# CubeSat with a six-axis robotic arm

## Who needs it
A small space workshop builds it to order for university teams, one satellite per customer. They want to practise inspection and handling in orbit, and try the arm in their own lab first. Volume: 2 a year.

## What the arm must do
- Carry 0.5 kg at its tip. The customer brings the tool and its adaptor.
- Reach at least 280 mm from the base joint.
- Turn every joint at 4°/s or more.
- Lift the same payload at full reach in the lab, for short times, without a weight-relief rig.
- Leave the satellite in control of its attitude while the payload swings in orbit.
- Show no cable outside.

## Power and radio
- 7.4 V nominal supply, 15 W peak.
- Sunlight must cover 7 minutes of arm work per orbit, with the body tumbling and 62% of the orbit lit.
- Radio link at 868 MHz.

## Launch
- Corner rails 100 x 100 mm over their outer faces, as in the CubeSat Design Specification.
- The carrier is built afterwards to suit the satellite: open corner guides, and a pusher plate under the rails.
- Stowed, everything fits in 220 x 170 x 220 mm.
- Mass at most 1.7 kg.
- Random vibration of 0.16 g²/Hz, with the arm held fast.
- The arm comes free on command within 5 minutes, from -20 °C upward.
- The battery stays isolated until the satellite leaves the carrier. No single fault may connect it, or release anything that is stowed.

## On the bench
- Charging and program loading with the body closed.
- The arm comes apart at every joint with hand tools.

The designer's answer:

**The lab asks more than orbit does**

In orbit the payload has only inertia, and the base joint needs a few hundredths of a newton metre. On the bench the same 0.5 kg weighs 4.9 N. I lay the arm out for about 340 mm from base to tip when stretched. The payload then asks 4.9 x 0.34 = 1.7 N m, and the arm itself, about 0.26 kg with its weight halfway out, another 0.4. So the base must lift 2.1 N m, and that sizes the drives.

I want one motor for all six joints: a 10 mm stepper with a 35:1 planetary head, which gives 0.018 N m at 2,900 rpm of the stepper and 0.036 slowly. A second planetary stage is the simple way on, but one degree of play would move the tip by 5.9 mm. A strain wave gear has almost none. At 100:1 and 70% efficiency the base gets 0.018 x 100 x 0.7, or about 1.25 N m rated and 2.5 peak, at 2,900 / 3,500 = 0.83 rpm, or 5°/s.

The smaller gear set, size 5, peaks at 1.4 N m, so it can't serve the base, which gets a size 8. Shoulder and first elbow need up to 1.4 N m by my estimate, and take size 5 at 100:1. The last three need about 0.6 at most. At 50:1 they have 0.9 and turn at 10°/s.

**One cartridge, 18 mm across**

Joints two to six share a cartridge 18 mm in diameter and 56 mm long, inside a skin of 21 to 26 mm. Two 10 x 15 x 3 bearings sit 6 mm apart between their middles, so 2.1 N m of tilt puts 2.1 / 0.006 = 350 N on each, all of a static rating of about 350. I would like more, but the next size, 12 x 18, leaves no housing wall at all. So the pairs must sit 7 mm apart, for 300 N; the model still has 6. An inner spacer ground to suit preloads the pair, so that it can't rock. Housings are 7075, turned and then milled; the hollow output shafts are titanium.

Cables must stay inside. If the body held all the motor drivers, five joints with eight cores each would send 40 cores through the base shaft's 2 mm hole. So every joint carries its own small board, and only two flat pairs pass: 5 V and data. They wind two to three slack turns round the shaft's neck, which allows 170° each way. Metal stops meet at 170.5°.

The skins bend sharply; the first turns only 12 mm from its joint. A bent 21 mm tube would want a radius of some 40 mm, and no cutter reaches round the inside of a milled one. With six shapes and two of each a year, I sinter them in PA12 with 1.5 mm walls. They need an open way out for the powder at both ends, and turned aluminium inserts where the hubs sit, because sintered nylon is no bearing fit.

**Folding it for launch**

Could the arm lie inside the body? Between the side frames there are 90 mm. Only four 21 mm joints fit side by side, so six need two layers, 42 mm of a board stack that is 96 mm high. The arm stays outside. It folds over the top deck and down the right face, clear of the four rails.

Brakes in the joints would hold it, but the shoulder's motor already ends 48.4 mm behind its seam in a run of 51.1. So two launch locks hold the arm, one on the deck and one on the side. I estimate the stowed arm's first mode at 120 Hz; with an amplification of 10 that is √(1.57 x 120 x 10 x 0.16) = 17 g, or 52 g at three sigma. In each lock a notched M3 bolt draws a titanium cup onto four V teeth with 650 N, which is 171 MPa in its 2.2 mm notch. A heated shape-memory sleeve stretches the bolt until it parts. A glass-epoxy washer keeps the heat out of the tower.

**A body round the base drive**

The base drive reaches 71 mm inward from its seam, and its flanges are 32 mm across. That sets a bay of 35 mm between two boards, which the reaction wheels share. The two 18650 cells get 23 mm, and two more gaps are 15 each. With five boards the stack ends 107.5 mm above the rails' feet, and its nuts and the deck's bosses take it to 122.5. A standard 113.5 mm rail would leave the nuts no room, so mine are 127 mm long.

Each side frame is milled from 7075 with both its rails, so that one set-up holds the 100 mm from front to rear; from side to side the decks and cross ribs set it. The frames are hard anodised, because the rails slide. Decks and cross ribs are milled 6061. The ribs' ends lie 1 mm deep in pockets of the frames, which takes much of the vertical shear off the M2 screws. The stack's rods are screwed into the bottom deck, and their nuts end in pilots under the top deck, so the stack is held at both ends.

Every face carries two solar cell fields. Tumbling, 1.5 faces x 2.3 W x 62% x 88% give 1.9 W. Housekeeping takes 0.9 W, and 9 W of arm and wheels for eight minutes an orbit takes 0.75. For 868 MHz a quarter wave is 86 mm; the two whips are 85 mm long, 78 of them outside the wall, of superelastic wire that bends down along the sides. A single tie that snapped would free a whip, so two hold each one, 1.6 mm apart over the same burn resistors.

Cells, motors, gears, bearings, wheels, switches and sockets are bought.

**Putting it together**

The stack goes up on the bottom deck. The right frame follows, then the ribs with the base drive, and the left frame closes over them. Side bands, top deck, side panels and locks come next, plugged in through the open front and rear. The front and rear panels have folded leads, so they can be plugged in while held 60 mm off. The arm is built outward from its root: plug the lead in, push the link on, set two M1.6 screws. Last, I bolt the lock cups to their towers and bond them into the stowed arm, so that the glue takes up its errors. Once the bolts are tight, film goes over the open ends of the locks' arches.

**Against the brief**

- Payload and reach: met by calculation, 0.5 kg and about 340 mm against 280. The tip is a blank disc, so an adaptor must be clamped or bonded on.
- Speed: met in orbit, 5°/s at the slowest joints against 4, and just 4 for the loaded base at full reach. Lifting the full load in the lab is slower.
- Lifting in the lab: to be tested, and for short times only. The load is over the rated torque of most joints. With the first elbow bent, the shoulder carries 4.9 x 0.24 for the payload and 0.2 for the arm: 1.4 N m, all of its peak. So the controller must keep the second elbow bent too. At full reach the base's bearings have nothing left until they sit further apart, and the payload's centre must lie at the tip itself. A longer tool has to be lifted with the arm bent. There are no brakes, so a joint that gives way would drop half a kilo, perhaps on a hand. In the lab a line over a stand must be taken in as the payload rises and paid out as it sinks, always just slack, to catch it without bearing its weight.
- Attitude: the payload at full reach and 5°/s carries 0.5 x 0.34² x 0.087 = 5.0 mN m s, with the arm about 6.2. A wheel stores 6, so the controller must hold the loaded base to 4°/s there. That makes 5.0 in all, which covers one joint moving at a time with the payload centred at the tip. How gently the arm must start depends on the wheels' torque: to be tested.
- No cable outside: met. A few millimetres of heater lead would show in the arch under each lock, so a black film covers both its open ends, and peels off for the spanner.
- Supply: met at 7.4 V. With everything running the 5 V rail takes 11.5 W of the 15, and even at the 6.4 V cut-off 15 W is 2.3 A, behind a 3 A fuse.
- Sunlight: 1.65 W used of 1.9 on paper, but the shadow of arm and payload on the cells isn't counted, nor are the battery's heaters, up to 3.5 W in the cold. To be worked out and tested. Charging works only from 0 to 40 °C.
- Radio: to be tested. Outside the wall the whips are about 10% short of a quarter wave, so they need matching.
- Rails: 100 x 100 mm as drawn; the specification's ±0.1 mm has still to be shared out between ribs and frames. But they are 4 mm wide, and the root link stands 32 mm beyond them, so no standard dispenser will ever take this satellite.
- Stowed size: about 190 x 150 x 194 mm with the bent whips, against 220 x 170 x 220, met by estimate.
- Mass: I budgeted 1.3 kg; the pieces add up to nearer 1.5. That leaves 0.2 under the 1.7 for the boards' components, leads, plugs and glue: to be added up, and weighed.
- Vibration: to be tested.
- Release: about two minutes a lock from -20 °C, one lock after the other, so about four of the five allowed; burning the ties that are still missing beside the bolts would come on top. An estimate, to be tested.
- Isolation and single faults: missed at the lock bolts. For any one failed switch it is met by layout; shorts in plugs and boards are still to be examined. Two separation switches stand in series with a safety socket, and every release needs two switches closed. If one of a whip's two ties snaps, the other must hold it alone; that is for the vibration test. A lock bolt that snaps would still free what it holds. The brief forbids it, and the deck lock alone would leave the last three joints to their gears. So before the design is released each locked link needs a burn-through tie beside its bolt, strong enough to hold it alone in that test. Its pull, its anchors among the solar cells and a cutter quick enough for the release have still to be worked out, and the model doesn't have it.
- Bench: met. A socket in the rear strip charges and programs, and the arm parts at every hub. The cartridges are bonded into their links, though, so a dead joint costs a link.

Three risks stay with me. The size 5 gears are a special order, and their ratings need the supplier's word. Only firmware limits the current that protects them; before release the joint boards need a limit in hardware too. And the arm joints' stops should give way near 2.8 N m, so nobody may force the arm by hand, and stronger lugs have still to be worked out.

design.py (build123d, millimetres) builds the pieces and their assembly, and ends with product, the parts list, where each made piece names the folder of its shop programs. Its other words: bodies: what moves as one, the first standing still; joins: how the copies of a body hold; joints: a tree, each at 0 in the pose drawn; lifted: off the floor for this move; couples: gears, screws, belts and cables; followers: pushed along until they touch; cables: drawn only; order: each copy with the way it comes from, and how far; show: about six seconds of the product at work; yearly: how many are made in a year; spec: the ratings, loads, sizes and flows of such a product; drives: what moves each axis; tools: tool points with their payload; unit: two parts of one bought reducer or screw. Part 1 of 4:

FILE: design.py
import functools
import math

from build123d import *


# ---- Frame
SIDE = 100  # over the rails, CubeSat Design Specification
HEIGHT = 127
RAIL = 4
FACE = 48  # from the middle to the faces that carry panels and bands
FRAME_T = 3
INNER = FACE - FRAME_T
FRAME_Z = (2.5, 122.5)
FRAME_WINDOWS = [(9.5, 46), (63, 103)]  # lower and upper edge
WINDOW_W = 70
RELIEF_D = 2.2  # cutter relief beside the rails
CORNER_R = 3.2  # milled inside corners
DECK_T = 2.7
DECK_W = 97
DECK_EDGE = 1
DECK_RIB = (4.5, 80, 7.5)  # width, length, depth
DECK_FLOOR = 1.2  # over the pockets in the top deck's underside
DECK_POCKETS = [(0, 16, 54, 24), (-11, -16, 32, 24), (0, 40.5, 54, 8), (0, -40.5, 54, 8)]  # x, y, width, length: clear of torque coil, grommets and lock
TRAY_FLOOR = 1.5
TRAY_RIM = (6.5, 8.5)  # width and top
TRAY_LIP, TRAY_CORNER = 2, 11  # the rim at front and rear; square round each rod
LEAD_D = 3  # holes for leads
GROMMET = (1.5, 4.5, 0.8)  # bore, flange, its height
DECK_LEADS = [(-20, 0), (20, 0)]
RIB_DEPTH = 7.5  # at the ends of the cross ribs
RIB_LUG = 7
TOP_RIB_Z = (98, 109)  # lower edge of web and of lugs
TOP_RIB_ARCH = (72, 104.5)  # in the web behind the panel: width, top
REAR_RIB_H = 9
BULKHEAD_H = 28
BULKHEAD_RECESS = (35, 2.5)  # for the heads of the collar screws
TENON, TENON_PLAY, TENON_LEAD = 1, 0.05, 0.4  # the cross ribs' ends lie in pockets of the side frames
RIB_END = INNER + TENON
RIB_SCREW_Y = 43.3
TOP_RIB_SCREW_Z = (112, 119.5)
BULKHEAD_SCREW_DZ = 11.2
TRAY_SCREWS = [(y, 5.5) for y in (-34, -12, 12, 34)]
TAP_DEPTH = 4  # blind tapped holes

# ---- Screws
M2, M2_CLEAR, M2_SINK = 2, 2.2, 4.5
M16, M16_CLEAR, M16_SINK = 1.6, 1.8, 3.6
M16_HEAD = 3  # ISO 7046
WASHER = (5, 2.2, 0.3)  # ISO 7089 M2
M3, M3_CLEAR = 3, 3.2

# ---- Solar panels
ARM_Z = 54.5  # middle of the panels, and the base axis
PANEL = (89.5, 103, 1.6)
PANEL_SCREWS = [(x, z) for x in (-40.3, 40.3) for z in (-49, 49)]  # in the clipped corners
PATCH = (9.6, 0.1)  # peel-off film over each of them: side, thickness
CELL_FIELD = (88.5, 47.6, 0.9)
CELL_CLIP = 9
CELL_STRIP = 6.4
CELL_TABS = [(18, 12.8), (26, 12.8)]  # plus and minus under each field, from the middle of the pair; they turn with the lower field
NOTCH_PLAY = 0.8  # of a field round the collar or a lock
DECK_FIELD = (94, 46.6, 1.2)
DECK_STRIP = 0.8
TILES = (21, 11)
TILE_GAP = (0.4, 0.15)  # width and depth
STRIP_SENSOR, STRIP_SENSOR_Z = (6.3, 1.8, 0.9), 1.4  # over the middle of the strip
BURN_RESISTOR, BURN_RESISTOR_Z = (5, 2.5, 0.6), -1.3  # chip size 2010
STRIP_X = (-8, 4.5)  # a sensor and a resistor at each
LOCK_STRIP_X = (-31.5, -22.5)  # the same beside the side lock
TIE_HOLE, KNOT_HOLE = 1, 3  # for the antennas' ties in the panel, and for their knots in the frame behind
TIE_Z = (BURN_RESISTOR_Z - 0.8, BURN_RESISTOR_Z + 0.8)  # two ties hold each whip, so that one that snaps doesn't free it
TIE_OFF = 5  # from a resistor to its holes: the whip lies between the two resistors, and both ties are drawn down hard over them
TIE_X, LOCK_TIE_X = [(first - TIE_OFF, last + TIE_OFF) for first, last in (STRIP_X, LOCK_STRIP_X)]
SERVICE_X, SERVICE_SOCKET = -20, (5, 8)  # in the rear strip: diameter, length

# ---- Equipment bands
BAND_Z = 114.85
BAND_STEPS = [(89.5, 14.9, 1.3), (86.8, 12.4, 2.3)]  # width, height, thickness
BAND_SCREWS = [(x, 118.2) for x in (-37.5, -14.7, 14.7, 37.5)]
ANTENNA_Z = 111
ANTENNA_D = 1
ANTENNA_TIP = 128
ANTENNA_FOOT = [(7, 3, 0.7), (6.2, 2.2, 1.8)]  # two steps: width, height, thickness
FERRULE = (2, 3)  # crimped on the whip's root
FEED_D = 3
FEED_LENGTH = 7.3
BAR = (25.7, 115.2, 1.8, 9, 2)  # x, z, width, height, how far it stands out
PORT_PLATE = (41, 9.3, 2.7)
PORT_Z = 113.6
PORT_SCREWS = [(-6, PORT_Z), (6, PORT_Z)]
PORT_STUDS = [(-9.6, 116), (-9.2, 111)]
PORT_STUD = (2, 1.2, 0.8)
SOCKET = (-15.7, 113)
SOCKET_D = 6.3
SOCKET_LENGTH = 9
SOCKET_FLANGE, SOCKET_HEX = 0.7, (2, 1.3)  # thickness; across the flats and height
FRONT_BAND_SCREWS = [(-36.5, 111.2), (36.5, 111.2)]  # from behind
SENSOR_LEADS = [(-37, 115.2), (37, 115.2)]
SENSOR_LEAD_D = 1.6
SENSOR_SLEEVE_BORE = 1
SUN_SENSOR = (-34.7, 113.2, 13.6, 8)  # x, z, width, height
HORIZON_SENSOR = (39.2, 113.4, 8, 8.4)
SENSOR_T = 2.3
WINDOW_T = 0.7
SLIT_WINDOW = (-35, 115.2, 11.2, 2.2)
SUN_WINDOW = (-37.7, 111.8, 5.8, 3.8)
HORIZON_WINDOW = (39, 111.8, 7, 3.8)
LAMP_WINDOW = (15.7, 115, 5.8, 3.8)

# ---- Board stack
BOARD = (88, 88, 1.6)
ROD_PITCH = (66, 74)
ROD_LENGTH = 108
HARNESS_NOTCH = (18, 4.5)
STACK_Z = 11.5
STACK_GAPS = [23, 35, 15, 15]
BOARD_Z = [STACK_Z + sum(STACK_GAPS[:k]) + k * BOARD[2] for k in range(5)]
BOARD_TOP = [z + BOARD[2] for z in BOARD_Z]
RODS = [(sx * ROD_PITCH[0] / 2, sy * ROD_PITCH[1] / 2) for sx in (-1, 1) for sy in (-1, 1)]
SPACER_D = 6
PILOT_D, PILOT_PLAY, PILOT_LEAD = 5, 0.03, 0.6  # the nuts on the rods end in pilots, which the top deck holds sideways
PILOT_L = (7, 5)  # nut, pilot
PILOT_THREAD, PILOT_CORE = 5.5, (2.5, 7.5)  # depth; diameter and depth of the core hole
PILOT_SLOT = (1, 1.2)
PILOT_BOSS, PILOT_HOLE_DEPTH = (8, 7.5), 6  # under the top deck: diameter, height
HEADER_X = 39
HEADER_PITCH, HEADER_ROWS = 2.54, 26  # PC/104 stack-through connector
HEADER_PIN, HEADER_HOLE = 0.64, 1
HEADER_TAIL, HEADER_SHORT_TAIL = 12.2, 3  # through the board and into the socket below; only through the board
HEADER_GAP, HEADER_DEPTH = 5, 6.5  # from a socket's top to the board above; depth of its contacts
BATTERY_D, BATTERY_L = 18.4, 68  # IEC 18650, with its protection board
BATTERY_PITCH = 20
BATTERY_AT = (-3, 0)
CRADLE = (54, 44, 9)
CRADLE_FLOOR = 1.5
TROUGH_D = BATTERY_D + 0.1
CRADLE_SCREWS = [(x, y) for x in (-22, 22) for y in (-24, 24)]
CRADLE_EAR = (8, 5)  # across, high
WHEEL = (25, 15)  # square, thick. Each stores 6 mN m s; the base asks 5.8 at full reach, speed and payload
WHEEL_SCREW_PITCH = 16
WHEELS_AT = {"x": (-25, -20), "y": (-20, 14), "z": (19.5, 14)}
TORQUE_ROD = (56, 7)
TORQUE_RODS_AT = [(0, 32, 0), (-39, 0, 90)]
COIL = (70, 58, 3)
SUB_MICROSWITCH_L = 13.3  # case length
SUB_MICROSWITCH_H = 6.5  # case height
SUB_MICROSWITCH_T = 5.3  # case thickness
SUB_MICROSWITCH_BELOW = 1.5  # mounting holes above the case's foot
SUB_MICROSWITCH_PITCH = 6.5  # between the mounting holes
SUB_MICROSWITCH_HOLE = M16_CLEAR  # mounting hole
SUB_MICROSWITCH_PX = 4.15  # plunger from the middle, along x
SUB_MICROSWITCH_PD = 1.6  # plunger diameter
SUB_MICROSWITCH_TX = [-5.08, 0, 5.08]  # terminals along x
SUB_MICROSWITCH_TERM_W = 1.2  # terminal width
SUB_MICROSWITCH_TERM_L = 3.5  # terminal length
SUB_MICROSWITCH_TERM_T = 0.5  # terminal thickness
SUB_MICROSWITCH_TOP = SUB_MICROSWITCH_H - SUB_MICROSWITCH_BELOW  # the case's top, above the holes
SWITCH_TRAVEL = 2.3  # until the push rod's head lies on the case; the contact opens at 0.8
PUSH_AT = (43, 46)  # beside the rear rails' feet, within the 8.5 mm corners on which a CubeSat pusher plate bears
PUSH_STROKE = 2  # drawn pressed, level with the rails' feet: 1.2 past the switching point
PUSH_D, PUSH_HEAD = 2, (3.4, 5)
PUSH_LENGTH = TRAY_RIM[1] + PUSH_STROKE
SWITCH_Y = 41.1
SWITCH_Z = PUSH_LENGTH + PUSH_HEAD[1] + SWITCH_TRAVEL - PUSH_STROKE + SUB_MICROSWITCH_TOP
SWITCH_SCREWS = [(SWITCH_Y + s * SUB_MICROSWITCH_PITCH / 2, SWITCH_Z) for s in (-1, 1)]
PLUG_H = 5  # upright plugs on the stack boards
EDGE_PLUG = (2.6, 1.7)  # those that lie at a board's edge and face out: from the middle to the mouth, height of the lead
SERVICE_LOOP = (35, 45.5, 30)  # behind the front and the rear panel: how far aside, how far out, top
POWER_PITCH = 2.5  # JST EH
PLUGS = {
    "left face": (0, -20, -34), "front face": (0, -5, -35.8), "bottom face": (0, 5.5, -34), "right face": (0, 20, -34),
    "inhibit": (0, -19.5, 34), "top face": (0, -4.5, 34), "rear face": (0, 6, 35.8), "service": (0, 19.5, 34), "battery": (0, -40.3, 0), "heaters": (0, -39.5, -24),
    "x wheel": (1, -20, -37), "y wheel": (1, -21, -1), "z wheel": (1, 20, -4), "torquers": (1, -18, 40),
    "arm": (2, -2, -33), "deck lock": (2, 16, -37), "side lock": (2, 16, 37), "sensors": (3, 0, -32), "left antenna": (4, -22, 0), "right antenna": (4, 22, 0), "test": (4, -15.7, -24),
}  # board, x, y
PANEL_PADS = (0, -26)  # where the lead is soldered on

# ---- Strain wave gear sets: size 5 in the arm, size 8 at the base
SMALL_CUP = (12.7, 0.2, 6.7)  # flexspline: pitch circle, wall, length
SMALL_BOSS = (8.5, 3.5)  # its boss: diameter, thickness
SMALL_SPLINE = (16, 3.2)  # circular spline: diameter, width
SMALL_GENERATOR = 2.6  # width of the wave generator
SPLINE_KEYWAY = (2, 0.9, 1.7)  # two in the small spline's rim: width, depth, length
GEAR_PLAY = 0.1  # the fine teeth and the generator's ellipse are drawn as smooth rounds with this gap
LARGE_OD = 30  # circular spline outer diameter, h7
LARGE_W = 4  # circular spline width
LARGE_PCD = 25.5  # its bolt circle
LARGE_N = 6
LARGE_HOLE = 2.2  # its screw holes
LARGE_L = 22.1  # length over all
LARGE_PD = 20.32  # pitch diameter of the teeth
LARGE_BOSS = 12.5  # output boss diameter
LARGE_BORE = 5  # output boss bore, H7
LARGE_BPCD = 9  # output bolt circle
LARGE_BN = 6  # output screws
LARGE_BHOLE = 2.2  # output screw holes
LARGE_P = 3.1  # how far the input hub stands above the circular spline
LARGE_HUB = 8.3  # input hub diameter
LARGE_SHAFT = 3  # motor shaft bore, H7
LARGE_KEY = 0  # keyway width; 0: held by set screws alone
LARGE_KH = 0  # keyway depth in the hub
LARGE_SET = 2  # set screws in the hub, two at 90 degrees
LARGE_BOSS_T = 1.7  # output boss thickness
SET_SCREW_ANGLES = (45, 135)
GEAR_ROOM = 0.5  # from the wave generator to the motor's wall
# The gearmotor gives 0.018 N m at its 2900 rpm and 0.036 N m slowly. Through the large set (70%) that is 1.25 and 2.5 N m. Through the small sets (60%) it would be
# more than they are rated for, so the joint boards limit the current to the sets' own ratings
GEAR_SETS = {"Base": (8, 100, 2.4), "Upper arm": (5, 100, 0.6), "Forearm": (5, 50, 0.4)}  # size, ratio, rated N m
GEARS = ["Base", "Upper arm", "Upper arm", "Forearm", "Forearm", "Forearm"]  # of each joint
TORQUE = {"Base": (1.25, 2.5), "Upper arm": (0.6, 1.4), "Forearm": (0.4, 0.9)}  # at the joint: rated, peak

# ---- Joint cartridge: z runs along the axis toward the output, 0 is the middle of the running gap
GAP = 0.4  # between the shells
BEARING = (10, 15, 3)  # ISO 15, 61700
RING_D = (11.6, 13.6)  # shoulders of the inner and the outer ring
HOUSING_D = 18
LIP = 1
BEARING_SPACING = 3  # a second outer spacer carries the angle board
NUT_D, NUT_L, NUT_PITCH = 11.6, 2.2, 0.5
NUT_COLLAR = (12.4, 0.5)
NUT_NOSE = 0.4  # bears on the inner ring alone
NUT_SLOT = (1.2, 0.6)
MAGNET = (13.2, 1.2)
ANGLE_BOARD, ANGLE_TAB = (14.8, 7.6, 0.8), (4.6, 8.6)  # diameter, bore, thickness; its tab lies in the leads' slot: width, end
ANGLE_SENSOR_R, ANGLE_PADS_Y = 5.4, 7.7
CHAMBER = 2.6  # room for the slack coil
NECK_D = 7  # of the output shaft, inside the coil
SQUARE, SQUARE_TAP = (5, 1.9), 4.6  # the shaft's end, which the gear drives: across the flats, length; depth of its thread
SQUARE_SOCKET = 2.1  # depth
DOG_L = 1.5  # the carrier's two dogs lie in the spline's keyways
MOTOR_WALL = 1.6
MOTOR_SEAT = 4.2
MOTOR_D, MOTOR_L = 10, (9.5, 10.5, 3)  # gearhead, stepper, encoder
MOTOR_SHAFT_D, MOTOR_FLAT = 3, 1  # its flat, from the axis
MOTOR_SCREW_PITCH = 7
MOTOR_SINK = 3.2
FRONT_BEARING_Z = -GAP / 2 - LIP - BEARING[2]
REAR_BEARING_Z = FRONT_BEARING_Z - BEARING_SPACING - BEARING[2]
NUT_Z = REAR_BEARING_Z - NUT_L
ANGLE_BOARD_Z = REAR_BEARING_Z - BEARING_SPACING  # its front
BOSS_Z = ANGLE_BOARD_Z - ANGLE_BOARD[2] - CHAMBER
SHAFT_END = BOSS_Z - SQUARE[1]
WALL_Z = BOSS_Z - SMALL_CUP[2] - GEAR_ROOM
SPLINE_Z = WALL_Z + SMALL_SPLINE[1]
MOTOR_Z = WALL_Z - MOTOR_WALL
HOUSING_END = MOTOR_Z - MOTOR_SEAT
HUB_D, HUB_TOP, HUB_BORE, HUB_FLOOR = 12, 7.5, 8, -9.5
FLANGE_D, INSERT_D = 14.4, 15  # the shaft's flange, and the link's metal insert that stands on it
FLANGE_GAP = 0.2  # from the housing's face to the flange
FLANGE_Z = FLANGE_GAP - GAP / 2
HUB_KEY, HOUSING_KEY = (2, 1), (2, 1.5)  # notches for the links' teeth: width, depth
HUB_SOCKET, HUB_SOCKET_TOP = (7.9, 5), 3.5
HUB_PLUG = (5.4, 2, 3.5)  # its keyed cavity
SHAFT_SHOULDER_D = 11.2
THREAD_RELIEF = (9.3, 0.9)
RIBBON_HOLE = (2, 2.9)  # diameter, off the axis; it goes on as a groove along the neck
RIBBON_SLEEVE = (1.4, 2.5)  # bore, length
STOP_LUG = (7.7, 1.2, 0.3)  # on the housing: inner radius, height, root radius
HUB_LUG = (17.8, 0.8)  # on the shaft: diameter over it, root radius
LUG_TIP, LUG_TAPER = 1.35, 5  # its width at the tip, and the slant of each flank
STOP_AT = 170.5  # each way from the middle of the range the two lugs meet, flank flat on flank; the base has a stop of its own
LUG_TOP = 1.7  # of the shaft's lug and flange
BOARD_FLAT = 5.5
BOARD_WINDOW = 4.5  # the housing's skirt is cut away above this, for the joint board
LEAD_SLOT, LEAD_SLOT_FLOOR = 5, 6.5  # through the housing's wall, for the leads past the circular spline
JOINT_BOARD = (11, 23, 0.8)
BOARD_PAD = 6  # between the board's free end and the motor
BOARD_GAP = 0.2  # at its front edge
RIBBON_PADS, SENSOR_PADS, MOTOR_PADS = (4.3, -8), (4.3, -12.4), (-4.3, -10.2)  # middles of the rows on the joint board
COIL_TURNS, COIL_R = 3, 5.4  # the coil's mean radius in the middle of the range, which sets its length; it stays clear of neck and bore from stop to stop
RIBBON_D = 0.6  # flat pairs of 28 AWG polyimide-covered cores
SEAT_SCREW_Z, HUB_SCREW_Z = MOTOR_Z - 1.6, 4.7
RADIAL_ANGLES, HUB_ANGLES = (-30, -150), (90, 180)
HOUSING_HEAD_R, HUB_HEAD_R = 8.95, 7.7  # tops of the radial screws' heads
LEAD_IN = 0.3
SLIP = 0.02  # play of turned fits
SEAT_SHOULDER = (16.4, 1.4)  # in the links: bore, length
SEAT_END = HOUSING_END - SEAT_SHOULDER[1]

# ---- Base drive: the collar is its housing, and comes through the bulkhead from behind
COLLAR_D = 22
COLLAR_FLANGE, COLLAR_WAIST = (32, 4), (23, 21.2)  # diameter and thickness of both flanges; outside and bore between them
COLLAR_PCD, COLLAR_ANGLES = 28, (45, 135, 225, 325)  # uneven, so that the collar fits one way only
COLLAR_REGISTER = 5  # centres circular spline and cover
DRIVE_FLANGE, FLANGE_PILOT, FLANGE_TAP = (13, 7.5), 2.5, 4  # from the shaft's square to the large flexspline: diameter and length, length of its pilot, depth of its threads
BROACH_HOLE = (5.1, 2.8)
CLAMP_RING_T = 1
COVER_BORE, COVER_NOTCH = 21, (2.5, 2.8)  # its notches let a key to the set screws: width, depth
CUP_ROOM = 1.5  # before the large flexspline's closed end
STOP_POCKET = (21, 5)  # round the collar's bore: diameter, depth; it leaves the base's stop lug standing
POCKET_END_R, POCKET_START = 2.5, 21  # its round ends are the lug's flanks: their radius, and the angle of their centres each side of the lug
FLANGE_LUG = (17.8, 1.8, 1.5)  # round-nosed, on the drive flange: diameter over it, width, root radius. It meets the collar's lug 170.5 degrees each way
DIAPHRAGM_ROOM = 1  # between that lug and the flexspline
BASE_BOSS_Z = BOSS_Z - DRIVE_FLANGE[1]
STOP_FLOOR = BASE_BOSS_Z + CUP_ROOM + STOP_POCKET[1]
COVER_Z = BASE_BOSS_Z - LARGE_L + LARGE_P
BASE_SPLINE_Z = COVER_Z + LARGE_W
BASE_WALL_Z = COVER_Z - LARGE_P - GEAR_ROOM
BASE_MOTOR_Z = BASE_WALL_Z - MOTOR_WALL

# ---- Arm skin
WALL = 1.5
SEAT_PLAY = 0.2  # two bond lines
TOOTH_PLAY = 0.3
ACCESS_D = 3.4  # over the hub screws
GROOVE_ROOF = 1.1  # skin over the stop lugs in the root link's heel
ROOF_GAP = (7, 1)  # in the root link's seat under the shoulder motor, which would leave a feather edge: width, offset
CAP_T, CAP_SPIGOT = 0.8, (18, 1.8)


def way(azimuth, elevation):
    a, e = math.radians(azimuth), math.radians(elevation)
    return Vector(math.cos(e) * math.cos(a), math.cos(e) * math.sin(a), math.sin(e))


# Corners of the tube's centre line
ROOT = Vector(0, -51.5, ARM_Z)
HEEL = Vector(0, -63.5, 55)
SHOULDER = Vector(-7, -71.5, 105)
NECK = Vector(-12.5, -66.5, 147.5)
ELBOW_IN = Vector(-17, -58, 165.5)
ELBOW_OUT = Vector(-53, -87, 169)
CREST = Vector(-39, -105, 185)
BROW = Vector(-21, -121, 183.5)
FOREARM = Vector(29.5, -142.5, 154.5)
KNEE_IN = Vector(50, -153, 144)
KNEE_OUT = Vector(17.5, -192, 148)
UPRIGHT = Vector(6.5, -182.5, 168.5)
WRIST = Vector(5, -173, 214)
TIP = Vector(-11.5, -163, 230)
TIP_WAY, TIP_D = way(-154, 24), 26.5

# The six axes: direction, middle of the seam, tube diameter there, and how far the cartridge reaches into the next link
AXES = [Vector(0, -1, 0), *((b - a).normalized() for a, b in ((HEEL, SHOULDER), (ELBOW_IN, ELBOW_OUT), (BROW, FOREARM), (KNEE_IN, KNEE_OUT), (UPRIGHT, WRIST)))]
SEAMS = [ROOT, SHOULDER, ELBOW_OUT - AXES[2] * 9.5, FOREARM, KNEE_OUT - AXES[4] * 13.5, WRIST - AXES[5] * 10.5]  # elbows and wrist part square beside their mitres
SEAM_D = [21, 21.5, 21, 21, 26, 21]
NOSE = [0, 0, 6, 0, 6, 4.5]
JOINTS = ["base", "shoulder", "first elbow", "forearm", "second elbow", "wrist"]
SWING = [170, 170, 150, 170, 150, 170]  # each way from the middle of the range
MIDDLE = [0, -60, 115, 0, -135, 0]  # of each range, from the pose as drawn; the elbows' are centred on the stretched arm
SPEED = [5, 5, 5, 10, 10, 10]
SEAT_SIDE = [way(0, 90), way(135, 0), way(130, 75), way(235, 0), way(320, -30), way(175, 0)]  # away from each joint board, but at the base toward it

# ---- Launch locks
# The arm lies over the top deck and down the right face, clear of all four rails. There a notched bolt draws the crest link and the tip link with 650 N each onto four
# V teeth, which hold every way, until a heated shape-memory sleeve stretches the bolt and parts it. First mode about 120 Hz; under qualification vibration (0.16 g2/Hz,
# 3 sigma) a bearing takes about 160 N, a gear set 0.2 N m, and a lock 90 N, 1.3 N m of tilt and 2 N m of twist
# The root link alone stands 32 beyond the rails, so no standard dispenser (6.5) can take the satellite: its carrier is four open corner guides, with the pusher under the rails' feet
STOWED = [-11, -87, 199, -56, -33, 116]
OVER_LOCKS = [-8, -88, 193, -58, -41, 124]  # lifted off the teeth
LOCKED_LINKS = (2, 5)
DECK_LOCK, SIDE_LOCK = Pos(22, -18) * Rot(0, 0, 53), Pos(0, ARM_Z) * Rot(0, 0, 15)  # each in its face
BREAKER = (10.2, 12.7)  # the sleeve with its heaters
BREAKER_WASHER = (10, 5.3, 0.5)  # glass-epoxy: it keeps the sleeve's heat out of the tower
BOLT_L, BOLT_HEAD, BOLT_NOTCH_D = 20, (5.5, 2), 2.2
TOWER_D, TOWER_BORE, TOWER_ROOF = 13, 10.6, 1.5
TOWER_FOOT = (22, 9.5)  # diameter, height; flatted to the tower's width
TOWER_ARCH = (14, 5.7)  # through the foot, for a spanner; the parted bolt stays caught in it
ARCH_COVER = (17, 9, 0.1)  # peel-off film over each of its open ends, which hides the heaters' lead: width, height, thickness
TOWER_H = TOWER_ARCH[1] + BREAKER[1] + BREAKER_WASHER[2] + TOWER_ROOF
TOWER_SCREWS, TOWER_LEAD = [(-9, 0), (9, 0)], (0, 5)
TOOTH_APEX, TOOTH_H, TEETH_D, TEETH_BORE = 2, 1.6, 11.5, 7  # flanks at 45 degrees
CUP, CUP_GAP = (12, 6.5), 0.3  # diameter, length; from its face to the teeth's foot
CUP_GROOVE, CUP_MOUTH_D = TOOTH_APEX - CUP_GAP, 4
CUP_BOSS, CUP_FLOOR = 15, 2  # the boss goes on across the link as a pillar
CUP_PASSAGE = (7, 13.5)  # through the pillar, for the lead: diameter, height over the cup's face

# Mitres of each link: centre, tube diameter, normal of the mitre, and the tube's direction (a plain circle without it)
MITRES = [
    [(HEEL, 21.5, way(-105, 48), AXES[1])],
    [(NECK, 21, way(47, 55), None), (ELBOW_IN, 21, way(-170, 37), AXES[2])],
    [(ELBOW_OUT, 21, way(-107, 22), AXES[2]), (CREST, 24.5, way(-88, 4), None), (BROW, 21, way(-17, 12), AXES[3])],
    [(KNEE_IN, 24, way(-77, -2), AXES[4])],
    [(KNEE_OUT, 26.5, way(-170, 18), AXES[4]), (UPRIGHT, 21, way(89, 28), AXES[5])],
    [(WRIST, 21, way(104, 39), AXES[5])],
]

LOW = (Align.CENTER, Align.CENTER, Align.MIN)
HIGH = (Align.CENTER, Align.CENTER, Align.MAX)


def joint_plane(k, side):
    """The cartridge's frame at axis k, with -y toward side."""
    return Plane(SEAMS[k] + AXES[k] * NOSE[k], x_dir=AXES[k].cross(side), z_dir=AXES[k])


SEAT = [joint_plane(k, SEAT_SIDE[k]).location for k in range(6)]
HUB = [SEAT[k] * Rot(0, 0, -MIDDLE[k]) for k in range(6)]
DRIVE = [SEAT[0] * Rot(0, 0, 180), *SEAT[1:]]  # y toward joint board and leads, which at the base lie on top
TIP_PLACE = Plane(TIP, z_dir=TIP_WAY).location


def radial(z, r, angles=RADIAL_ANGLES):
    """Places of a cartridge's two radial screws, z pointing outward."""
    return [Rot(0, 0, a) * Pos(r, 0, z) * Rot(0, 90, 0) for a in angles]


HUB_SCREWS = radial(HUB_SCREW_Z, HUB_HEAD_R, HUB_ANGLES)


def side_plane(turn, out, z=0):
    """A face of the body seen from outside: turn 0 is the front, 90 the right, 180 the rear."""
    return Plane(Rot(0, 0, turn) * Plane.XZ.offset(out).location * Pos(0, z))


def lock_holes(lock, points):
    return [tuple((lock * Pos(p)).position)[:2] for p in points]


def turned(profile):
    """The half section of a round piece, from (diameter, z) corners."""
    with BuildSketch(Plane.XZ, mode=Mode.PRIVATE) as section:
        Polygon(*[(d / 2, z) for d, z in profile], align=None)
    return section.sketch


def sunk(clear, sink, depth):
    """The room of a countersunk screw, its head's top at z = 0."""
    return Solid.make_cone(clear / 2, sink / 2, (sink - clear) / 2, Plane.XY.offset((clear - sink) / 2)).fuse(Solid.make_cylinder(clear / 2, depth, Plane.XY.offset(-depth)))


# ---- Structure
FRAME_SUNK = [*TRAY_SCREWS, *[(s * RIB_SCREW_Y, z) for s in (-1, 1) for z in (*TOP_RIB_SCREW_Z, ARM_Z - BULKHEAD_SCREW_DZ, ARM_Z + BULKHEAD_SCREW_DZ)]]
FRAME_SWITCH = [(s * y, z) for s in (-1, 1) for y, z in SWITCH_SCREWS]
FRAME_PANEL = [(x, ARM_Z + z) for x, z in PANEL_SCREWS]
FRAME_KNOTS = [(x, ARM_Z + BURN_RESISTOR_Z) for x in (*TIE_X, *LOCK_TIE_X)]
FRAME_LOCK, FRAME_LEAD = lock_holes(SIDE_LOCK, TOWER_SCREWS), lock_holes(SIDE_LOCK, [TOWER_LEAD])
DECK_LOCK_SCREWS, DECK_LOCK_LEAD = lock_holes(DECK_LOCK, TOWER_SCREWS), lock_holes(DECK_LOCK, [TOWER_LEAD])
FRAME_POCKETS = [(ARM_Z - (BULKHEAD_H + TENON_PLAY) / 2, ARM_Z + (BULKHEAD_H + TENON_PLAY) / 2), (TOP_RIB_Z[1] - TENON_PLAY / 2, HEIGHT)]  # lower and upper edge
PUSH_RODS = [(s * PUSH_AT[0], PUSH_AT[1]) for s in (1, -1)]


def make_side_frame():
    """Lies with its inner face on z = 0; y is the height."""
    rail_x = (SIDE - RAIL) / 2
    with BuildPart() as frame:
        with BuildSketch():
            with Locations((0, FRAME_Z[0])):
                Rectangle(2 * FACE, FRAME_Z[1] - FRAME_Z[0], align=(Align.CENTER, Align.MIN))
            for low, high in FRAME_WINDOWS:
                with Locations((0, (low + high) / 2)):
                    RectangleRounded(WINDOW_W, high - low, 2 * CORNER_R, mode=Mode.SUBTRACT)
            with Locations(*[(s * (SIDE / 2 - RAIL - RELIEF_D / 2), z) for s in (-1, 1) for z in FRAME_Z]):
                Circle(RELIEF_D / 2, mode=Mode.SUBTRACT)
        extrude(amount=FRAME_T)
        with BuildSketch():
            for low, high in FRAME_POCKETS:
                with Locations((0, (low + high) / 2)):
                    with GridLocations(2 * FACE, 0, 2, 1):
                        Rectangle(2 * RIB_DEPTH, high - low)
                    with GridLocations(2 * (FACE - RIB_DEPTH + RELIEF_D / 4), high - low - RELIEF_D / 2, 2, 2):
                        Circle(RELIEF_D / 2)
        extrude(amount=TENON, mode=Mode.SUBTRACT)
        with Locations(*[(s * rail_x, HEIGHT / 2, rail_x - INNER) for s in (-1, 1)]):
            Box(RAIL, HEIGHT, RAIL)
        with Locations(*[(x, y, FRAME_T) for x, y in FRAME_SUNK]):
            add(sunk(M2_CLEAR, M2_SINK, FRAME_T), mode=Mode.SUBTRACT)
        for points, d in ((BAND_SCREWS, M16_CLEAR), (FRAME_SWITCH + FRAME_PANEL, M16), (FRAME_LOCK, M2), (FRAME_LEAD, LEAD_D), ([(0, ANTENNA_Z)], FEED_D), (FRAME_KNOTS, KNOT_HOLE)):
            with Locations(*points):
                Hole(d / 2)
    return frame.part


def make_bottom_deck():
    rim, top = TRAY_RIM
    with BuildPart() as deck:
        with Locations((0, 0, FRAME_Z[0])):
            Box(2 * INNER, 2 * FACE, top - FRAME_Z[0], align=LOW)
        with BuildSketch(Plane.XY.offset(FRAME_Z[0] + TRAY_FLOOR)) as pocket:
            Rectangle(2 * (INNER - rim), 2 * (FACE - TRAY_LIP))
            with GridLocations(ROD_PITCH[0] + TRAY_CORNER, ROD_PITCH[1] + TRAY_CORNER, 2, 2):
                Rectangle(2 * TRAY_CORNER, 2 * TRAY_CORNER, mode=Mode.SUBTRACT)
            fillet(pocket.vertices(), CORNER_R)
        extrude(amount=top, mode=Mode.SUBTRACT)
        with Locations(*[(x, y, top) for x, y in RODS]):
            Cylinder(SPACER_D / 2, STACK_Z - top, align=LOW)
            Hole(M3 / 2)
        with Locations(*DECK_LEADS):
            Hole(LEAD_D / 2)
        with Locations(*PUSH_RODS):
            Hole(PUSH_D / 2)
        for turn in (0, 180):
            with Locations(*[side_plane(turn + 90, INNER).location * Pos(p) for p in TRAY_SCREWS]):
                Cylinder(M2 / 2, TAP_DEPTH, align=HIGH, mode=Mode.SUBTRACT)
            with Locations(*[side_plane(turn, FACE).location * Pos(p) for p in FRAME_PANEL if p[1] < top]):
                Cylinder(M16 / 2, TAP_DEPTH, align=HIGH, mode=Mode.SUBTRACT)
    return deck.part


PILOT_HOLES = [Pos(x, y, -PILOT_BOSS[1]) * Rot(180, 0, 0) for x, y in RODS]


def make_top_deck():
    """Its underside lies on z = 0."""
    width, length, depth = DECK_RIB
    notch = SIDE / 2 - RAIL - 0.2
    with BuildPart() as deck:
        Box(DECK_W, DECK_W, DECK_T, align=LOW)
        fillet(deck.edges().group_by(Axis.Z)[-1], DECK_EDGE)
        with BuildSketch():
            with GridLocations(2 * notch + SIDE / 10, 2 * notch + SIDE / 10, 2, 2):
                Rectangle(SIDE / 10, SIDE / 10)
            with GridLocations(2 * notch + 1.4, 2 * notch + 1.4, 2, 2):
                Circle(RELIEF_D / 2)
        extrude(amount=DECK_T, mode=Mode.SUBTRACT)
        with BuildSketch():
            for x, y, *size in DECK_POCKETS:
                with Locations((x, y)):
                    RectangleRounded(*size, CORNER_R)
        extrude(amount=DECK_T - DECK_FLOOR, mode=Mode.SUBTRACT)
        with GridLocations(2 * INNER - width, 0, 2, 1):
            Box(width, length, depth, align=HIGH)
        with Locations(*RODS):
            Cylinder(PILOT_BOSS[0] / 2, PILOT_BOSS[1], align=HIGH)
        with Locations(*PILOT_HOLES):
            add(sunk(PILOT_D, PILOT_D + 2 * LEAD_IN, PILOT_HOLE_DEPTH), mode=Mode.SUBTRACT)
        for points, d in ((DECK_LEADS + DECK_LOCK_LEAD, LEAD_D), (DECK_LOCK_SCREWS, M2)):
            with Locations(*points):
                Hole(d / 2)
        with Locations(*[side_plane(turn, INNER, -FRAME_Z[1]).location * Pos(p) for turn in (90, 270) for p in BAND_SCREWS]):
            Cylinder(M16 / 2, width, align=HIGH, mode=Mode.SUBTRACT)
    return deck.part


def end_holes(heights):
    """Places of the tapped holes in both ends of a cross rib, z pointing outward."""
    return [Pos(s * RIB_END, y, RIB_SCREW_Y - FACE) * Rot(0, s * 90, 0) for s in (-1, 1) for y in heights]


def tenon_corners(rib):
    return [edge for edge in rib.edges().filter_by(Axis.Z) if abs(edge.center().X) > RIB_END - TENON_LEAD and edge.length > RIB_DEPTH - TENON_LEAD]


def make_top_rib():
    """Cross ribs lie with their outer face on z = 0; y is the height."""
    web, lug = TOP_RIB_Z
    with BuildPart() as rib:
        with Locations((0, (web + FRAME_Z[1]) / 2)):
            Box(2 * INNER - RELIEF_D, FRAME_Z[1] - web, FRAME_T, align=HIGH)
        with BuildSketch():
            with Locations((0, web)):
                RectangleRounded(TOP_RIB_ARCH[0], 2 * (TOP_RIB_ARCH[1] - web), 2 * CORNER_R - 1)
        extrude(amount=-FRAME_T, mode=Mode.SUBTRACT)
        with Locations(*[(s * (RIB_END - RIB_LUG / 2), (lug + FRAME_Z[1]) / 2) for s in (-1, 1)]):
            Box(RIB_LUG, FRAME_Z[1] - lug, RIB_DEPTH, align=HIGH)
        chamfer(tenon_corners(rib), TENON_LEAD)
        with Locations(*end_holes(TOP_RIB_SCREW_Z)):
            Cylinder(M2 / 2, RIB_LUG, align=HIGH, mode=Mode.SUBTRACT)
        for points, d in TOP_RIB_HOLES:
            with Locations(*points):
                Hole(d / 2)
    return rib.part


TOP_RIB_HOLES = [(BAND_SCREWS + [p for p in FRAME_PANEL if p[1] > ARM_Z], M16), (PORT_SCREWS + FRONT_BAND_SCREWS, M2_CLEAR), ([SOCKET, (0, ANTENNA_Z)], FEED_D), (SENSOR_LEADS, SENSOR_LEAD_D)]


def make_rear_rib():
    """Braces the side frames and carries the service socket."""
    lug = BULKHEAD_H / 2 - BULKHEAD_SCREW_DZ
    with BuildPart() as rib:
        with BuildSketch() as web:
            Rectangle(2 * RIB_END, REAR_RIB_H)
            with GridLocations(2 * RIB_END - RIB_LUG, 0, 2, 1):
                Rectangle(RIB_LUG, BULKHEAD_H)
            fillet([v for v in web.vertices() if abs(v.Y) < REAR_RIB_H], CORNER_R)
        extrude(amount=-FRAME_T)
        with GridLocations(2 * RIB_END - RIB_LUG, BULKHEAD_H - 2 * lug, 2, 2):
            Box(RIB_LUG, 2 * lug, RIB_DEPTH, align=HIGH)
        chamfer(tenon_corners(rib), TENON_LEAD)
        with Locations(*end_holes((-BULKHEAD_SCREW_DZ, BULKHEAD_SCREW_DZ))):
            Cylinder(M2 / 2, RIB_LUG, align=HIGH, mode=Mode.SUBTRACT)
        with Locations((SERVICE_X, 0)):
            Hole(SERVICE_SOCKET[0] / 2)
    return rib.part


COLLAR_SCREWS = [(COLLAR_PCD / 2 * math.cos(math.radians(a)), COLLAR_PCD / 2 * math.sin(math.radians(a))) for a in COLLAR_ANGLES]


def make_bulkhead():
    with BuildPart() as bulkhead:
        with BuildSketch():
            Rectangle(2 * RIB_END, BULKHEAD_H)
            with GridLocations(56, 0, 2, 1):
                RectangleRounded(18, BULKHEAD_H - 8, CORNER_R, mode=Mode.SUBTRACT)
        extrude(amount=-RIB_DEPTH)
        chamfer(tenon_corners(bulkhead), TENON_LEAD)
        Box(BULKHEAD_RECESS[0], BULKHEAD_H, BULKHEAD_RECESS[1], align=HIGH, mode=Mode.SUBTRACT)
        with Locations(Pos(0, 0, -RIB_DEPTH) * Rot(180, 0, 0)):
            add(sunk(COLLAR_D, COLLAR_D + 2 * LEAD_IN, RIB_DEPTH), mode=Mode.SUBTRACT)
        with Locations(*[(x, y, -BULKHEAD_RECESS[1]) for x, y in COLLAR_SCREWS]):
            add(sunk(M2_CLEAR, M2_SINK, RIB_DEPTH), mode=Mode.SUBTRACT)
        with Locations(*end_holes((-BULKHEAD_SCREW_DZ, BULKHEAD_SCREW_DZ))):
            Cylinder(M2 / 2, TAP_DEPTH + TENON, align=HIGH, mode=Mode.SUBTRACT)
    return bulkhead.part


# ---- Bands and their fittings: back on z = 0, y is the height
BAND_T = BAND_STEPS[1][2]
BAND_HOLES = [(BAND_SCREWS, M16_CLEAR), ([(0, ANTENNA_Z)], FEED_D)]
FRONT_BAND_HOLES = [(PORT_SCREWS, M2_CLEAR), (FRONT_BAND_SCREWS, M2), ([SOCKET], FEED_D), (SENSOR_LEADS, SENSOR_LEAD_D)]


def make_band(holes=BAND_HOLES):
    with BuildPart() as band:
        with Locations((0, BAND_Z)):
            for step in BAND_STEPS:
                Box(*step, align=LOW)
        for points, d in holes:
            with Locations(*points):
                Hole(d / 2)
    return band.part


def make_front_band():
    plate = make_band(FRONT_BAND_HOLES)
    with BuildPart() as band:
        add(plate)
        with Locations((*BAR[:2], BAND_T)):
            Box(*BAR[2:], align=LOW)
    return band.part


def make_port_plate():
    with BuildPart() as plate:
        with Locations((0, PORT_Z)):
            Box(*PORT_PLATE, align=LOW)
        with Locations(*[(x, y, PORT_PLATE[2]) for x, y in PORT_STUDS]):
            Box(*PORT_STUD, align=LOW)
        with Locations(*PORT_SCREWS):
            Hole(M2 / 2)
        with Locations(SOCKET):
            Hole(FEED_D / 2)
    return plate.part


def make_block(width, height, thickness):
    with BuildPart() as block:
        Box(width, height, thickness, align=LOW)
    return block.part

def make_test_socket():
    with BuildPart() as socket:
        revolve(turned([(0, -SOCKET_LENGTH), (FEED_D - 0.1, -SOCKET_LENGTH), (FEED_D - 0.1, 0), (SOCKET_D, 0), (SOCKET_D, SOCKET_FLANGE), (0, SOCKET_FLANGE)]), Axis.Z)
        with BuildSketch(Plane.XY.offset(SOCKET_FLANGE)):
            RegularPolygon(SOCKET_HEX[0] / 2, 6, major_radius=False)
        extrude(amount=SOCKET_HEX[1])
    return socket.part


def make_safety_socket():
    """Takes the remove-before-flight pin."""
    with BuildPart() as socket:
        revolve(turned([(0, -SOCKET_LENGTH), (FEED_D - 0.1, -SOCKET_LENGTH), (FEED_D - 0.1, 0), (4.6, 0), (4.6, 1), (1.6, 1), (1.6, -6), (0, -6)]), Axis.Z)
    return socket.part


def make_service_socket():
    """For charging and for loading programs."""
    d, length = SERVICE_SOCKET
    with BuildPart() as socket:
        Cylinder(d / 2 - SLIP, length, align=HIGH)
        Cylinder(d / 2 - 0.6, length / 2, align=HIGH, mode=Mode.SUBTRACT)
    return socket.part


def make_insulator():
    with BuildPart() as insulator:
        for step in ANTENNA_FOOT:
            Box(*step, align=LOW)
        Cylinder((FEED_D - 0.1) / 2, FEED_LENGTH, align=HIGH)
        chamfer(insulator.edges().group_by(Axis.Z)[0], LEAD_IN)
        Hole((ANTENNA_D + 0.1) / 2)
    return insulator.part


def make_antenna():
    """For launch the whip is bent down at R10 (5% strain) and tied over the burn resistors; its ferrule lies against the insulator and takes the coax."""
    with BuildPart() as whip:
        Cylinder(ANTENNA_D / 2, ANTENNA_TIP - FACE - BAND_T + FEED_LENGTH, align=LOW)
        Cylinder(FERRULE[0] / 2, FERRULE[1], align=HIGH)
    return whip.part


# ---- Solar panels: outer face on z = 0
def make_panel(holes):
    """holes: place on the strip as seen from outside, and diameter."""
    with BuildPart() as panel:
        Box(*PANEL, align=LOW)
        with Locations(*[Pos(p) * Rot(180, 0, 0) for p in PANEL_SCREWS]):
            add(sunk(M16_CLEAR, M16_SINK, PANEL[2]), mode=Mode.SUBTRACT)
        for x, z, d in holes:
            with Locations((-x, z)):
                Hole(d / 2)
    return panel.part


def make_side_panel():
    return make_panel([(x, z, TIE_HOLE) for x in TIE_X for z in TIE_Z])


def make_lock_panel():
    return make_panel([*[(x, z, TIE_HOLE) for x in LOCK_TIE_X for z in TIE_Z], (0, 0, TOWER_FOOT[0] + 0.4)])


def make_front_panel():
    return make_panel([(0, 0, COLLAR_D + 0.4)])


def make_rear_panel():
    return make_panel([(SERVICE_X, 0, SERVICE_SOCKET[0] + 0.2)])


def make_patch():
    """The origin is its square corner."""
    side, thickness = PATCH
    with BuildPart() as patch:
        with BuildSketch():
            Polygon((0, 0), (-side, 0), (0, -side), align=None)
        extrude(amount=thickness)
    return patch.part


PATCH_PLACES = [Pos(sx * PANEL[0] / 2, sy * PANEL[1] / 2) * Rot(0, 0, 90 * k) for k, (sx, sy) in enumerate(((1, 1), (-1, 1), (-1, -1), (1, -1)))]


def make_cell_field(size=CELL_FIELD, strip=CELL_STRIP, notch=0):
    """A field of tiled cells; the origin is the middle of the pair."""
    width, height, thickness = size
    with BuildPart() as field:
        with BuildSketch() as outline:
            with Locations((0, strip / 2)):
                Rectangle(width, height, align=(Align.CENTER, Align.MIN))
            chamfer(outline.vertices().group_by(Axis.Y)[-1], CELL_CLIP)
            if notch:
                Circle(notch / 2, mode=Mode.SUBTRACT)
        extrude(amount=thickness)
        with BuildSketch(Plane((0, (strip + height) / 2, thickness))):
            with GridLocations((width - 1) / TILES[0], 0, TILES[0] - 1, 1):
                Rectangle(TILE_GAP[0], height + 1)
            with GridLocations(0, (height - 1) / TILES[1], 1, TILES[1] - 1):
                Rectangle(width + 1, TILE_GAP[0])
        extrude(amount=-TILE_GAP[1], mode=Mode.SUBTRACT)
    return field.part


def make_pierced_field():
    """The top deck's right field, round the foot of the deck lock."""
    whole = make_cell_field(DECK_FIELD, DECK_STRIP)
    with BuildPart() as field:
        add(whole)
        with BuildSketch(Plane(Rot(0, 0, 90) * DECK_LOCK)):
            Circle((TOWER_FOOT[0] + NOTCH_PLAY) / 2)
            Rectangle(2 * TOWER_FOOT[0], TOWER_D + NOTCH_PLAY, mode=Mode.INTERSECT)
        extrude(amount=DECK_FIELD[2], mode=Mode.SUBTRACT)
    return field.part


# ---- Board stack
BATTERY_BOARD_HOLES = [(BATTERY_AT[0] + x, BATTERY_AT[1] + y) for x, y in CRADLE_SCREWS]
WHEEL_PLACES = [
    Pos(*WHEELS_AT["x"], WHEEL[0] / 2) * Rot(0, 0, -90) * Rot(90, 0, 0),
    Pos(*WHEELS_AT["y"], WHEEL[0] / 2) * Rot(90, 0, 0),
    Pos(*WHEELS_AT["z"], WHEEL[1] / 2),
]
WHEEL_HOLES = [(WHEELS_AT[k][0] + s * dx * WHEEL_SCREW_PITCH / 2, WHEELS_AT[k][1] + s * dy * WHEEL_SCREW_PITCH / 2) for k, dx, dy in (("x", 0, 1), ("y", 1, 0), ("z", 1, 1)) for s in (-1, 1)]


def make_stack_board(holes=()):
    with BuildPart() as board:
        with BuildSketch() as outline:
            Rectangle(*BOARD[:2])
            with GridLocations(0, BOARD[1], 1, 2):
                Rectangle(HARNESS_NOTCH[0], 2 * HARNESS_NOTCH[1], mode=Mode.SUBTRACT)
            fillet(outline.vertices(), 1.5)
        extrude(amount=BOARD[2])
        with Locations(*RODS):
            Hole(M3_CLEAR / 2)
        with Locations((HEADER_X, 0)), GridLocations(HEADER_PITCH, HEADER_PITCH, 2, HEADER_ROWS):
            Hole(HEADER_HOLE / 2)
        if holes:
            with Locations(*holes):
                Hole(M2_CLEAR / 2)
    return board.part


def make_power_board():
    return make_stack_board(BATTERY_BOARD_HOLES)


def make_attitude_board():
    return make_stack_board(WHEEL_HOLES)


def make_arm_board():
    return make_stack_board()


def make_computer_board():
    return make_stack_board()


def make_radio_board():
    return make_stack_board()


def make_ring(outside, bore, length):
    with BuildPart() as ring:
        Cylinder(outside / 2, length, align=LOW)
        Hole(bore / 2)
    return ring.part


def make_battery_spacer():
    return make_ring(SPACER_D, M3_CLEAR, STACK_GAPS[0])


def make_drive_bay_spacer():
    return make_ring(SPACER_D, M3_CLEAR, STACK_GAPS[1])


PILOT_TOP = sum(PILOT_L)
PILOT_OUTSIDE = [(PILOT_D - PILOT_PLAY - 2 * PILOT_LEAD, PILOT_TOP), (PILOT_D - PILOT_PLAY, PILOT_TOP - PILOT_LEAD), (PILOT_D - PILOT_PLAY, PILOT_L[0]), (SPACER_D, PILOT_L[0])]


def make_pilot_nut():
    core, depth = PILOT_CORE
    with BuildPart() as nut:
        revolve(turned([(0, PILOT_TOP), *PILOT_OUTSIDE, (SPACER_D, 0), (M3, 0), (M3, PILOT_THREAD), (core, PILOT_THREAD), (core, depth), (0, depth)]), Axis.Z)
        with Locations((0, 0, PILOT_TOP)):
            Box(SPACER_D, *PILOT_SLOT, align=HIGH, mode=Mode.SUBTRACT)
    return nut.part


def make_grommet(wall):
    bore, flange, height = GROMMET
    with BuildPart() as grommet:
        Cylinder(flange / 2, height, align=HIGH)
        Cylinder(LEAD_D / 2 - SLIP, wall, align=LOW)
        Hole(bore / 2)
    return grommet.part


def make_header(gap, tail=HEADER_TAIL):
    """A stack-through socket: its tails are soldered in its own board, and go on into the socket on the board below."""
    height = gap - HEADER_GAP
    with BuildPart() as header:
        Box(2 * HEADER_PITCH, HEADER_ROWS * HEADER_PITCH, height, align=LOW)
        with GridLocations(HEADER_PITCH, HEADER_PITCH, 2, HEADER_ROWS):
            Box(HEADER_PIN, HEADER_PIN, tail, align=HIGH)
            with Locations((0, 0, height)):
                Box(HEADER_PIN, HEADER_PIN, HEADER_DEPTH, align=HIGH, mode=Mode.SUBTRACT)
    return header.part


def make_radio_header():
    """The stack ends in plain pins under the top board."""
    with BuildPart() as header:
        Box(2 * HEADER_PITCH, HEADER_ROWS * HEADER_PITCH, HEADER_PITCH, align=HIGH)
        with Locations((0, 0, HEADER_SHORT_TAIL)), GridLocations(HEADER_PITCH, HEADER_PITCH, 2, HEADER_ROWS):
            Box(HEADER_PIN, HEADER_PIN, HEADER_SHORT_TAIL + HEADER_TAIL - BOARD[2], align=HIGH)
    return header.part


def make_cradle():
    with BuildPart() as cradle:
        Box(*CRADLE, align=LOW)
        with Locations(*CRADLE_SCREWS):
            Cylinder(CRADLE_EAR[0] / 2, CRADLE_EAR[1], align=LOW)
            Hole(M2 / 2)
        with Locations(*[Pos(0, s * BATTERY_PITCH / 2, CRADLE_FLOOR + BATTERY_D / 2) * Rot(0, 90, 0) for s in (-1, 1)]):
            Cylinder(TROUGH_D / 2, CRADLE[0], mode=Mode.SUBTRACT)
    return cradle.part


def make_battery_cell():
    with BuildPart() as cell:
        revolve(turned([(0, 0), (BATTERY_D - 0.8, 0), (BATTERY_D, 0.5), (BATTERY_D, BATTERY_L - 1.7), (BATTERY_D - 0.8, BATTERY_L - 1.2), (6.6, BATTERY_L - 1.2), (6.6, BATTERY_L), (0, BATTERY_L)]), Axis.Z)
    return cell.part


WHEEL_TAPS = [Pos(s * WHEEL_SCREW_PITCH / 2, s * WHEEL_SCREW_PITCH / 2, -WHEEL[1] / 2) for s in (-1, 1)] + [Pos(s * WHEEL_SCREW_PITCH / 2, -WHEEL[0] / 2, 0) * Rot(-90, 0, 0) for s in (-1, 1)]


def make_reaction_wheel():
    with BuildPart() as wheel:
        Box(WHEEL[0], WHEEL[0], WHEEL[1])
        chamfer(wheel.edges().filter_by(Axis.Z), 1.5)
        with Locations((0, 0, WHEEL[1] / 2)):
            Cylinder(WHEEL[0] / 2 - 1.5, 2, align=LOW)
        with Locations(*WHEEL_TAPS):
            Cylinder(M2 / 2, 4.5, align=LOW, mode=Mode.SUBTRACT)
    return wheel.part


def make_torque_rod():
    length, size = TORQUE_ROD
    with BuildPart() as rod:
        with Locations((0, 0, size / 2)):
            Cylinder(size / 2 - 0.4, length, rotation=(0, 90, 0))
            with GridLocations(length - size, 0, 2, 1):
                Box(size, size, size)
    return rod.part


def make_torque_coil():
    with BuildPart() as coil:
        with BuildSketch():
            RectangleRounded(COIL[0], COIL[0], 10)
            RectangleRounded(COIL[1], COIL[1], 4, mode=Mode.SUBTRACT)
        extrude(amount=-COIL[2])
    return coil.part


def make_sub_microswitch_case():
    top = SUB_MICROSWITCH_TOP
    with BuildPart() as case:
        with Locations((0, top - SUB_MICROSWITCH_H / 2, SUB_MICROSWITCH_T / 2)):
            Box(SUB_MICROSWITCH_L, SUB_MICROSWITCH_H, SUB_MICROSWITCH_T)
        chamfer(case.edges().filter_by(Axis.Z), 0.4)
        with Locations((-SUB_MICROSWITCH_PITCH / 2, 0, SUB_MICROSWITCH_T / 2), (SUB_MICROSWITCH_PITCH / 2, 0, SUB_MICROSWITCH_T / 2)):
            Cylinder(SUB_MICROSWITCH_HOLE / 2, SUB_MICROSWITCH_T, mode=Mode.SUBTRACT)
        with Locations(Location((SUB_MICROSWITCH_PX, top, SUB_MICROSWITCH_T / 2), (90, 0, 0))):
            Cylinder(SUB_MICROSWITCH_PD / 2 + 0.05, SWITCH_TRAVEL + 1.4, align=LOW, mode=Mode.SUBTRACT)  # the plunger's guide
        with BuildSketch(Plane.XY.offset(SUB_MICROSWITCH_T - 1.2)):
            with Locations((0, top - SUB_MICROSWITCH_H / 2)):
                Rectangle(SUB_MICROSWITCH_L, SUB_MICROSWITCH_H)
                Rectangle(SUB_MICROSWITCH_L - 0.4, SUB_MICROSWITCH_H - 0.4, mode=Mode.SUBTRACT)
        extrude(amount=0.15, mode=Mode.SUBTRACT)  # joint of case and cover
    return case.part


def make_sub_microswitch_plunger():
    with BuildPart() as plunger:
        with Locations(Location((SUB_MICROSWITCH_PX, SUB_MICROSWITCH_TOP + SWITCH_TRAVEL - PUSH_STROKE, SUB_MICROSWITCH_T / 2), (90, 0, 0))):
            Cylinder(SUB_MICROSWITCH_PD / 2, SWITCH_TRAVEL + 1.2, align=LOW)
        fillet(plunger.edges().group_by(Axis.Y)[-1], SUB_MICROSWITCH_PD / 5)
    return plunger.part


def make_sub_microswitch_terminals():
    with BuildPart() as tabs:
        with Locations(*[(x, -SUB_MICROSWITCH_BELOW - SUB_MICROSWITCH_TERM_L / 2, SUB_MICROSWITCH_T / 2) for x in SUB_MICROSWITCH_TX]):
            Box(SUB_MICROSWITCH_TERM_T, SUB_MICROSWITCH_TERM_L, SUB_MICROSWITCH_TERM_W)
    return tabs.part


PUSH_PROFILE = [(PUSH_D - 0.05 - 2 * LEAD_IN, PUSH_LENGTH), (PUSH_D - 0.05, PUSH_LENGTH - LEAD_IN), (PUSH_D - 0.05, 0), (PUSH_HEAD[0], 0), (PUSH_HEAD[0], -PUSH_HEAD[1])]


def make_push_rod():
    with BuildPart() as rod:
        revolve(turned([(0, PUSH_LENGTH), *PUSH_PROFILE, (0, -PUSH_HEAD[1])]), Axis.Z)
    return rod.part


# ---- Joint cartridge
HOUSING_OUTSIDE = [(HOUSING_D - 2 * LEAD_IN, HOUSING_END), (HOUSING_D, HOUSING_END + LEAD_IN), (HOUSING_D, -GAP / 2)]
BEARING_SEAT = [(BEARING[1], -GAP / 2 - LIP), (RING_D[1], -GAP / 2 - LIP), (RING_D[1], -GAP / 2)]
HOUSING_BORE = [
    (SMALL_SPLINE[0] + 2 * LEAD_IN, HOUSING_END), (SMALL_SPLINE[0], HOUSING_END + LEAD_IN), (SMALL_SPLINE[0], SPLINE_Z),
    (BEARING[1] + LEAD_IN, SPLINE_Z), (BEARING[1], SPLINE_Z + LEAD_IN / 2), *BEARING_SEAT,
]
HOUSING_SINK = M16_SINK + HOUSING_D - 2 * HOUSING_HEAD_R


def lug_flanks(turn):
    """The corners between both flanks of the shaft's lug, each flank turned from y by this angle toward the other's side."""
    slope = math.tan(math.radians(LUG_TAPER))
    first, second = [[Vector(s * (LUG_TIP / 2 + (HUB_LUG[0] / 2 - y) * slope), y).rotate(Axis.Z, s * turn) for y in (HUB_D / 2, HOUSING_D / 2 + 1)] for s in (-1, 1)]
    return first + second[::-1]


def stop_lug():
    """It fills the room that the shaft's lug leaves between its two end positions."""
    with BuildSketch(Plane.XY.offset(-GAP / 2), mode=Mode.PRIVATE) as lug:
        Polygon(*lug_flanks(180 - STOP_AT), align=None)
        Circle(HOUSING_D / 2, mode=Mode.INTERSECT)
        Circle(STOP_LUG[0], mode=Mode.SUBTRACT)
    return lug.sketch


def lead_slot(side, end):
    """From the angle board back to end, on the side of y; it also clocks the board by its tab."""
    with BuildSketch(Plane((0, side * LEAD_SLOT_FLOOR, (ANGLE_BOARD_Z + end) / 2), x_dir=(0, 0, 1), z_dir=(0, side, 0)), mode=Mode.PRIVATE) as slot:
        SlotCenterToCenter(ANGLE_BOARD_Z - end, LEAD_SLOT)
    return slot.sketch


def make_housing():
    with BuildPart() as housing:
        revolve(turned(HOUSING_OUTSIDE + HOUSING_BORE[::-1]), Axis.Z)
        extrude(stop_lug(), STOP_LUG[1])
        front = housing.faces().filter_by(Plane.XY).sort_by(Axis.Z)[-2]
        fillet([edge for edge in front.outer_wire().edges() if edge.length < HOUSING_D / 4], STOP_LUG[2])
        extrude(lead_slot(1, HOUSING_END), HOUSING_D / 2, mode=Mode.SUBTRACT)
        with Locations((0, BOARD_WINDOW, WALL_Z)):
            Box(HOUSING_D, HOUSING_D, WALL_Z - HOUSING_END, align=(Align.CENTER, Align.MIN, Align.MAX), mode=Mode.SUBTRACT)
        with Locations(*radial(SEAT_SCREW_Z, HOUSING_D / 2)):
            add(sunk(M16_CLEAR, HOUSING_SINK, 3), mode=Mode.SUBTRACT)
        with Locations((0, -HOUSING_D / 2, HOUSING_END)):
            Box(HOUSING_KEY[0], HOUSING_D / 2, HOUSING_KEY[1], align=LOW, mode=Mode.SUBTRACT)
    return housing.part


THREAD_END = REAR_BEARING_Z - 0.3
JOURNAL_D = BEARING[0] - SLIP
SHAFT_OUTSIDE = [
    (NECK_D - 2 * LEAD_IN, SHAFT_END), (NECK_D, SHAFT_END + LEAD_IN), (NECK_D, NUT_Z), (JOURNAL_D - 2 * LEAD_IN, NUT_Z), (JOURNAL_D, NUT_Z + LEAD_IN), (JOURNAL_D, -GAP / 2 - LIP), (SHAFT_SHOULDER_D, -GAP / 2 - LIP),
    (SHAFT_SHOULDER_D, FLANGE_Z), (FLANGE_D, FLANGE_Z), (FLANGE_D, LUG_TOP), (HUB_D, LUG_TOP), (HUB_D, HUB_TOP - LEAD_IN), (HUB_D - 2 * LEAD_IN, HUB_TOP),
]
SHAFT_BORE = [(HUB_BORE + 2 * LEAD_IN, HUB_TOP), (HUB_BORE, HUB_TOP - LEAD_IN), (HUB_BORE, HUB_FLOOR)]
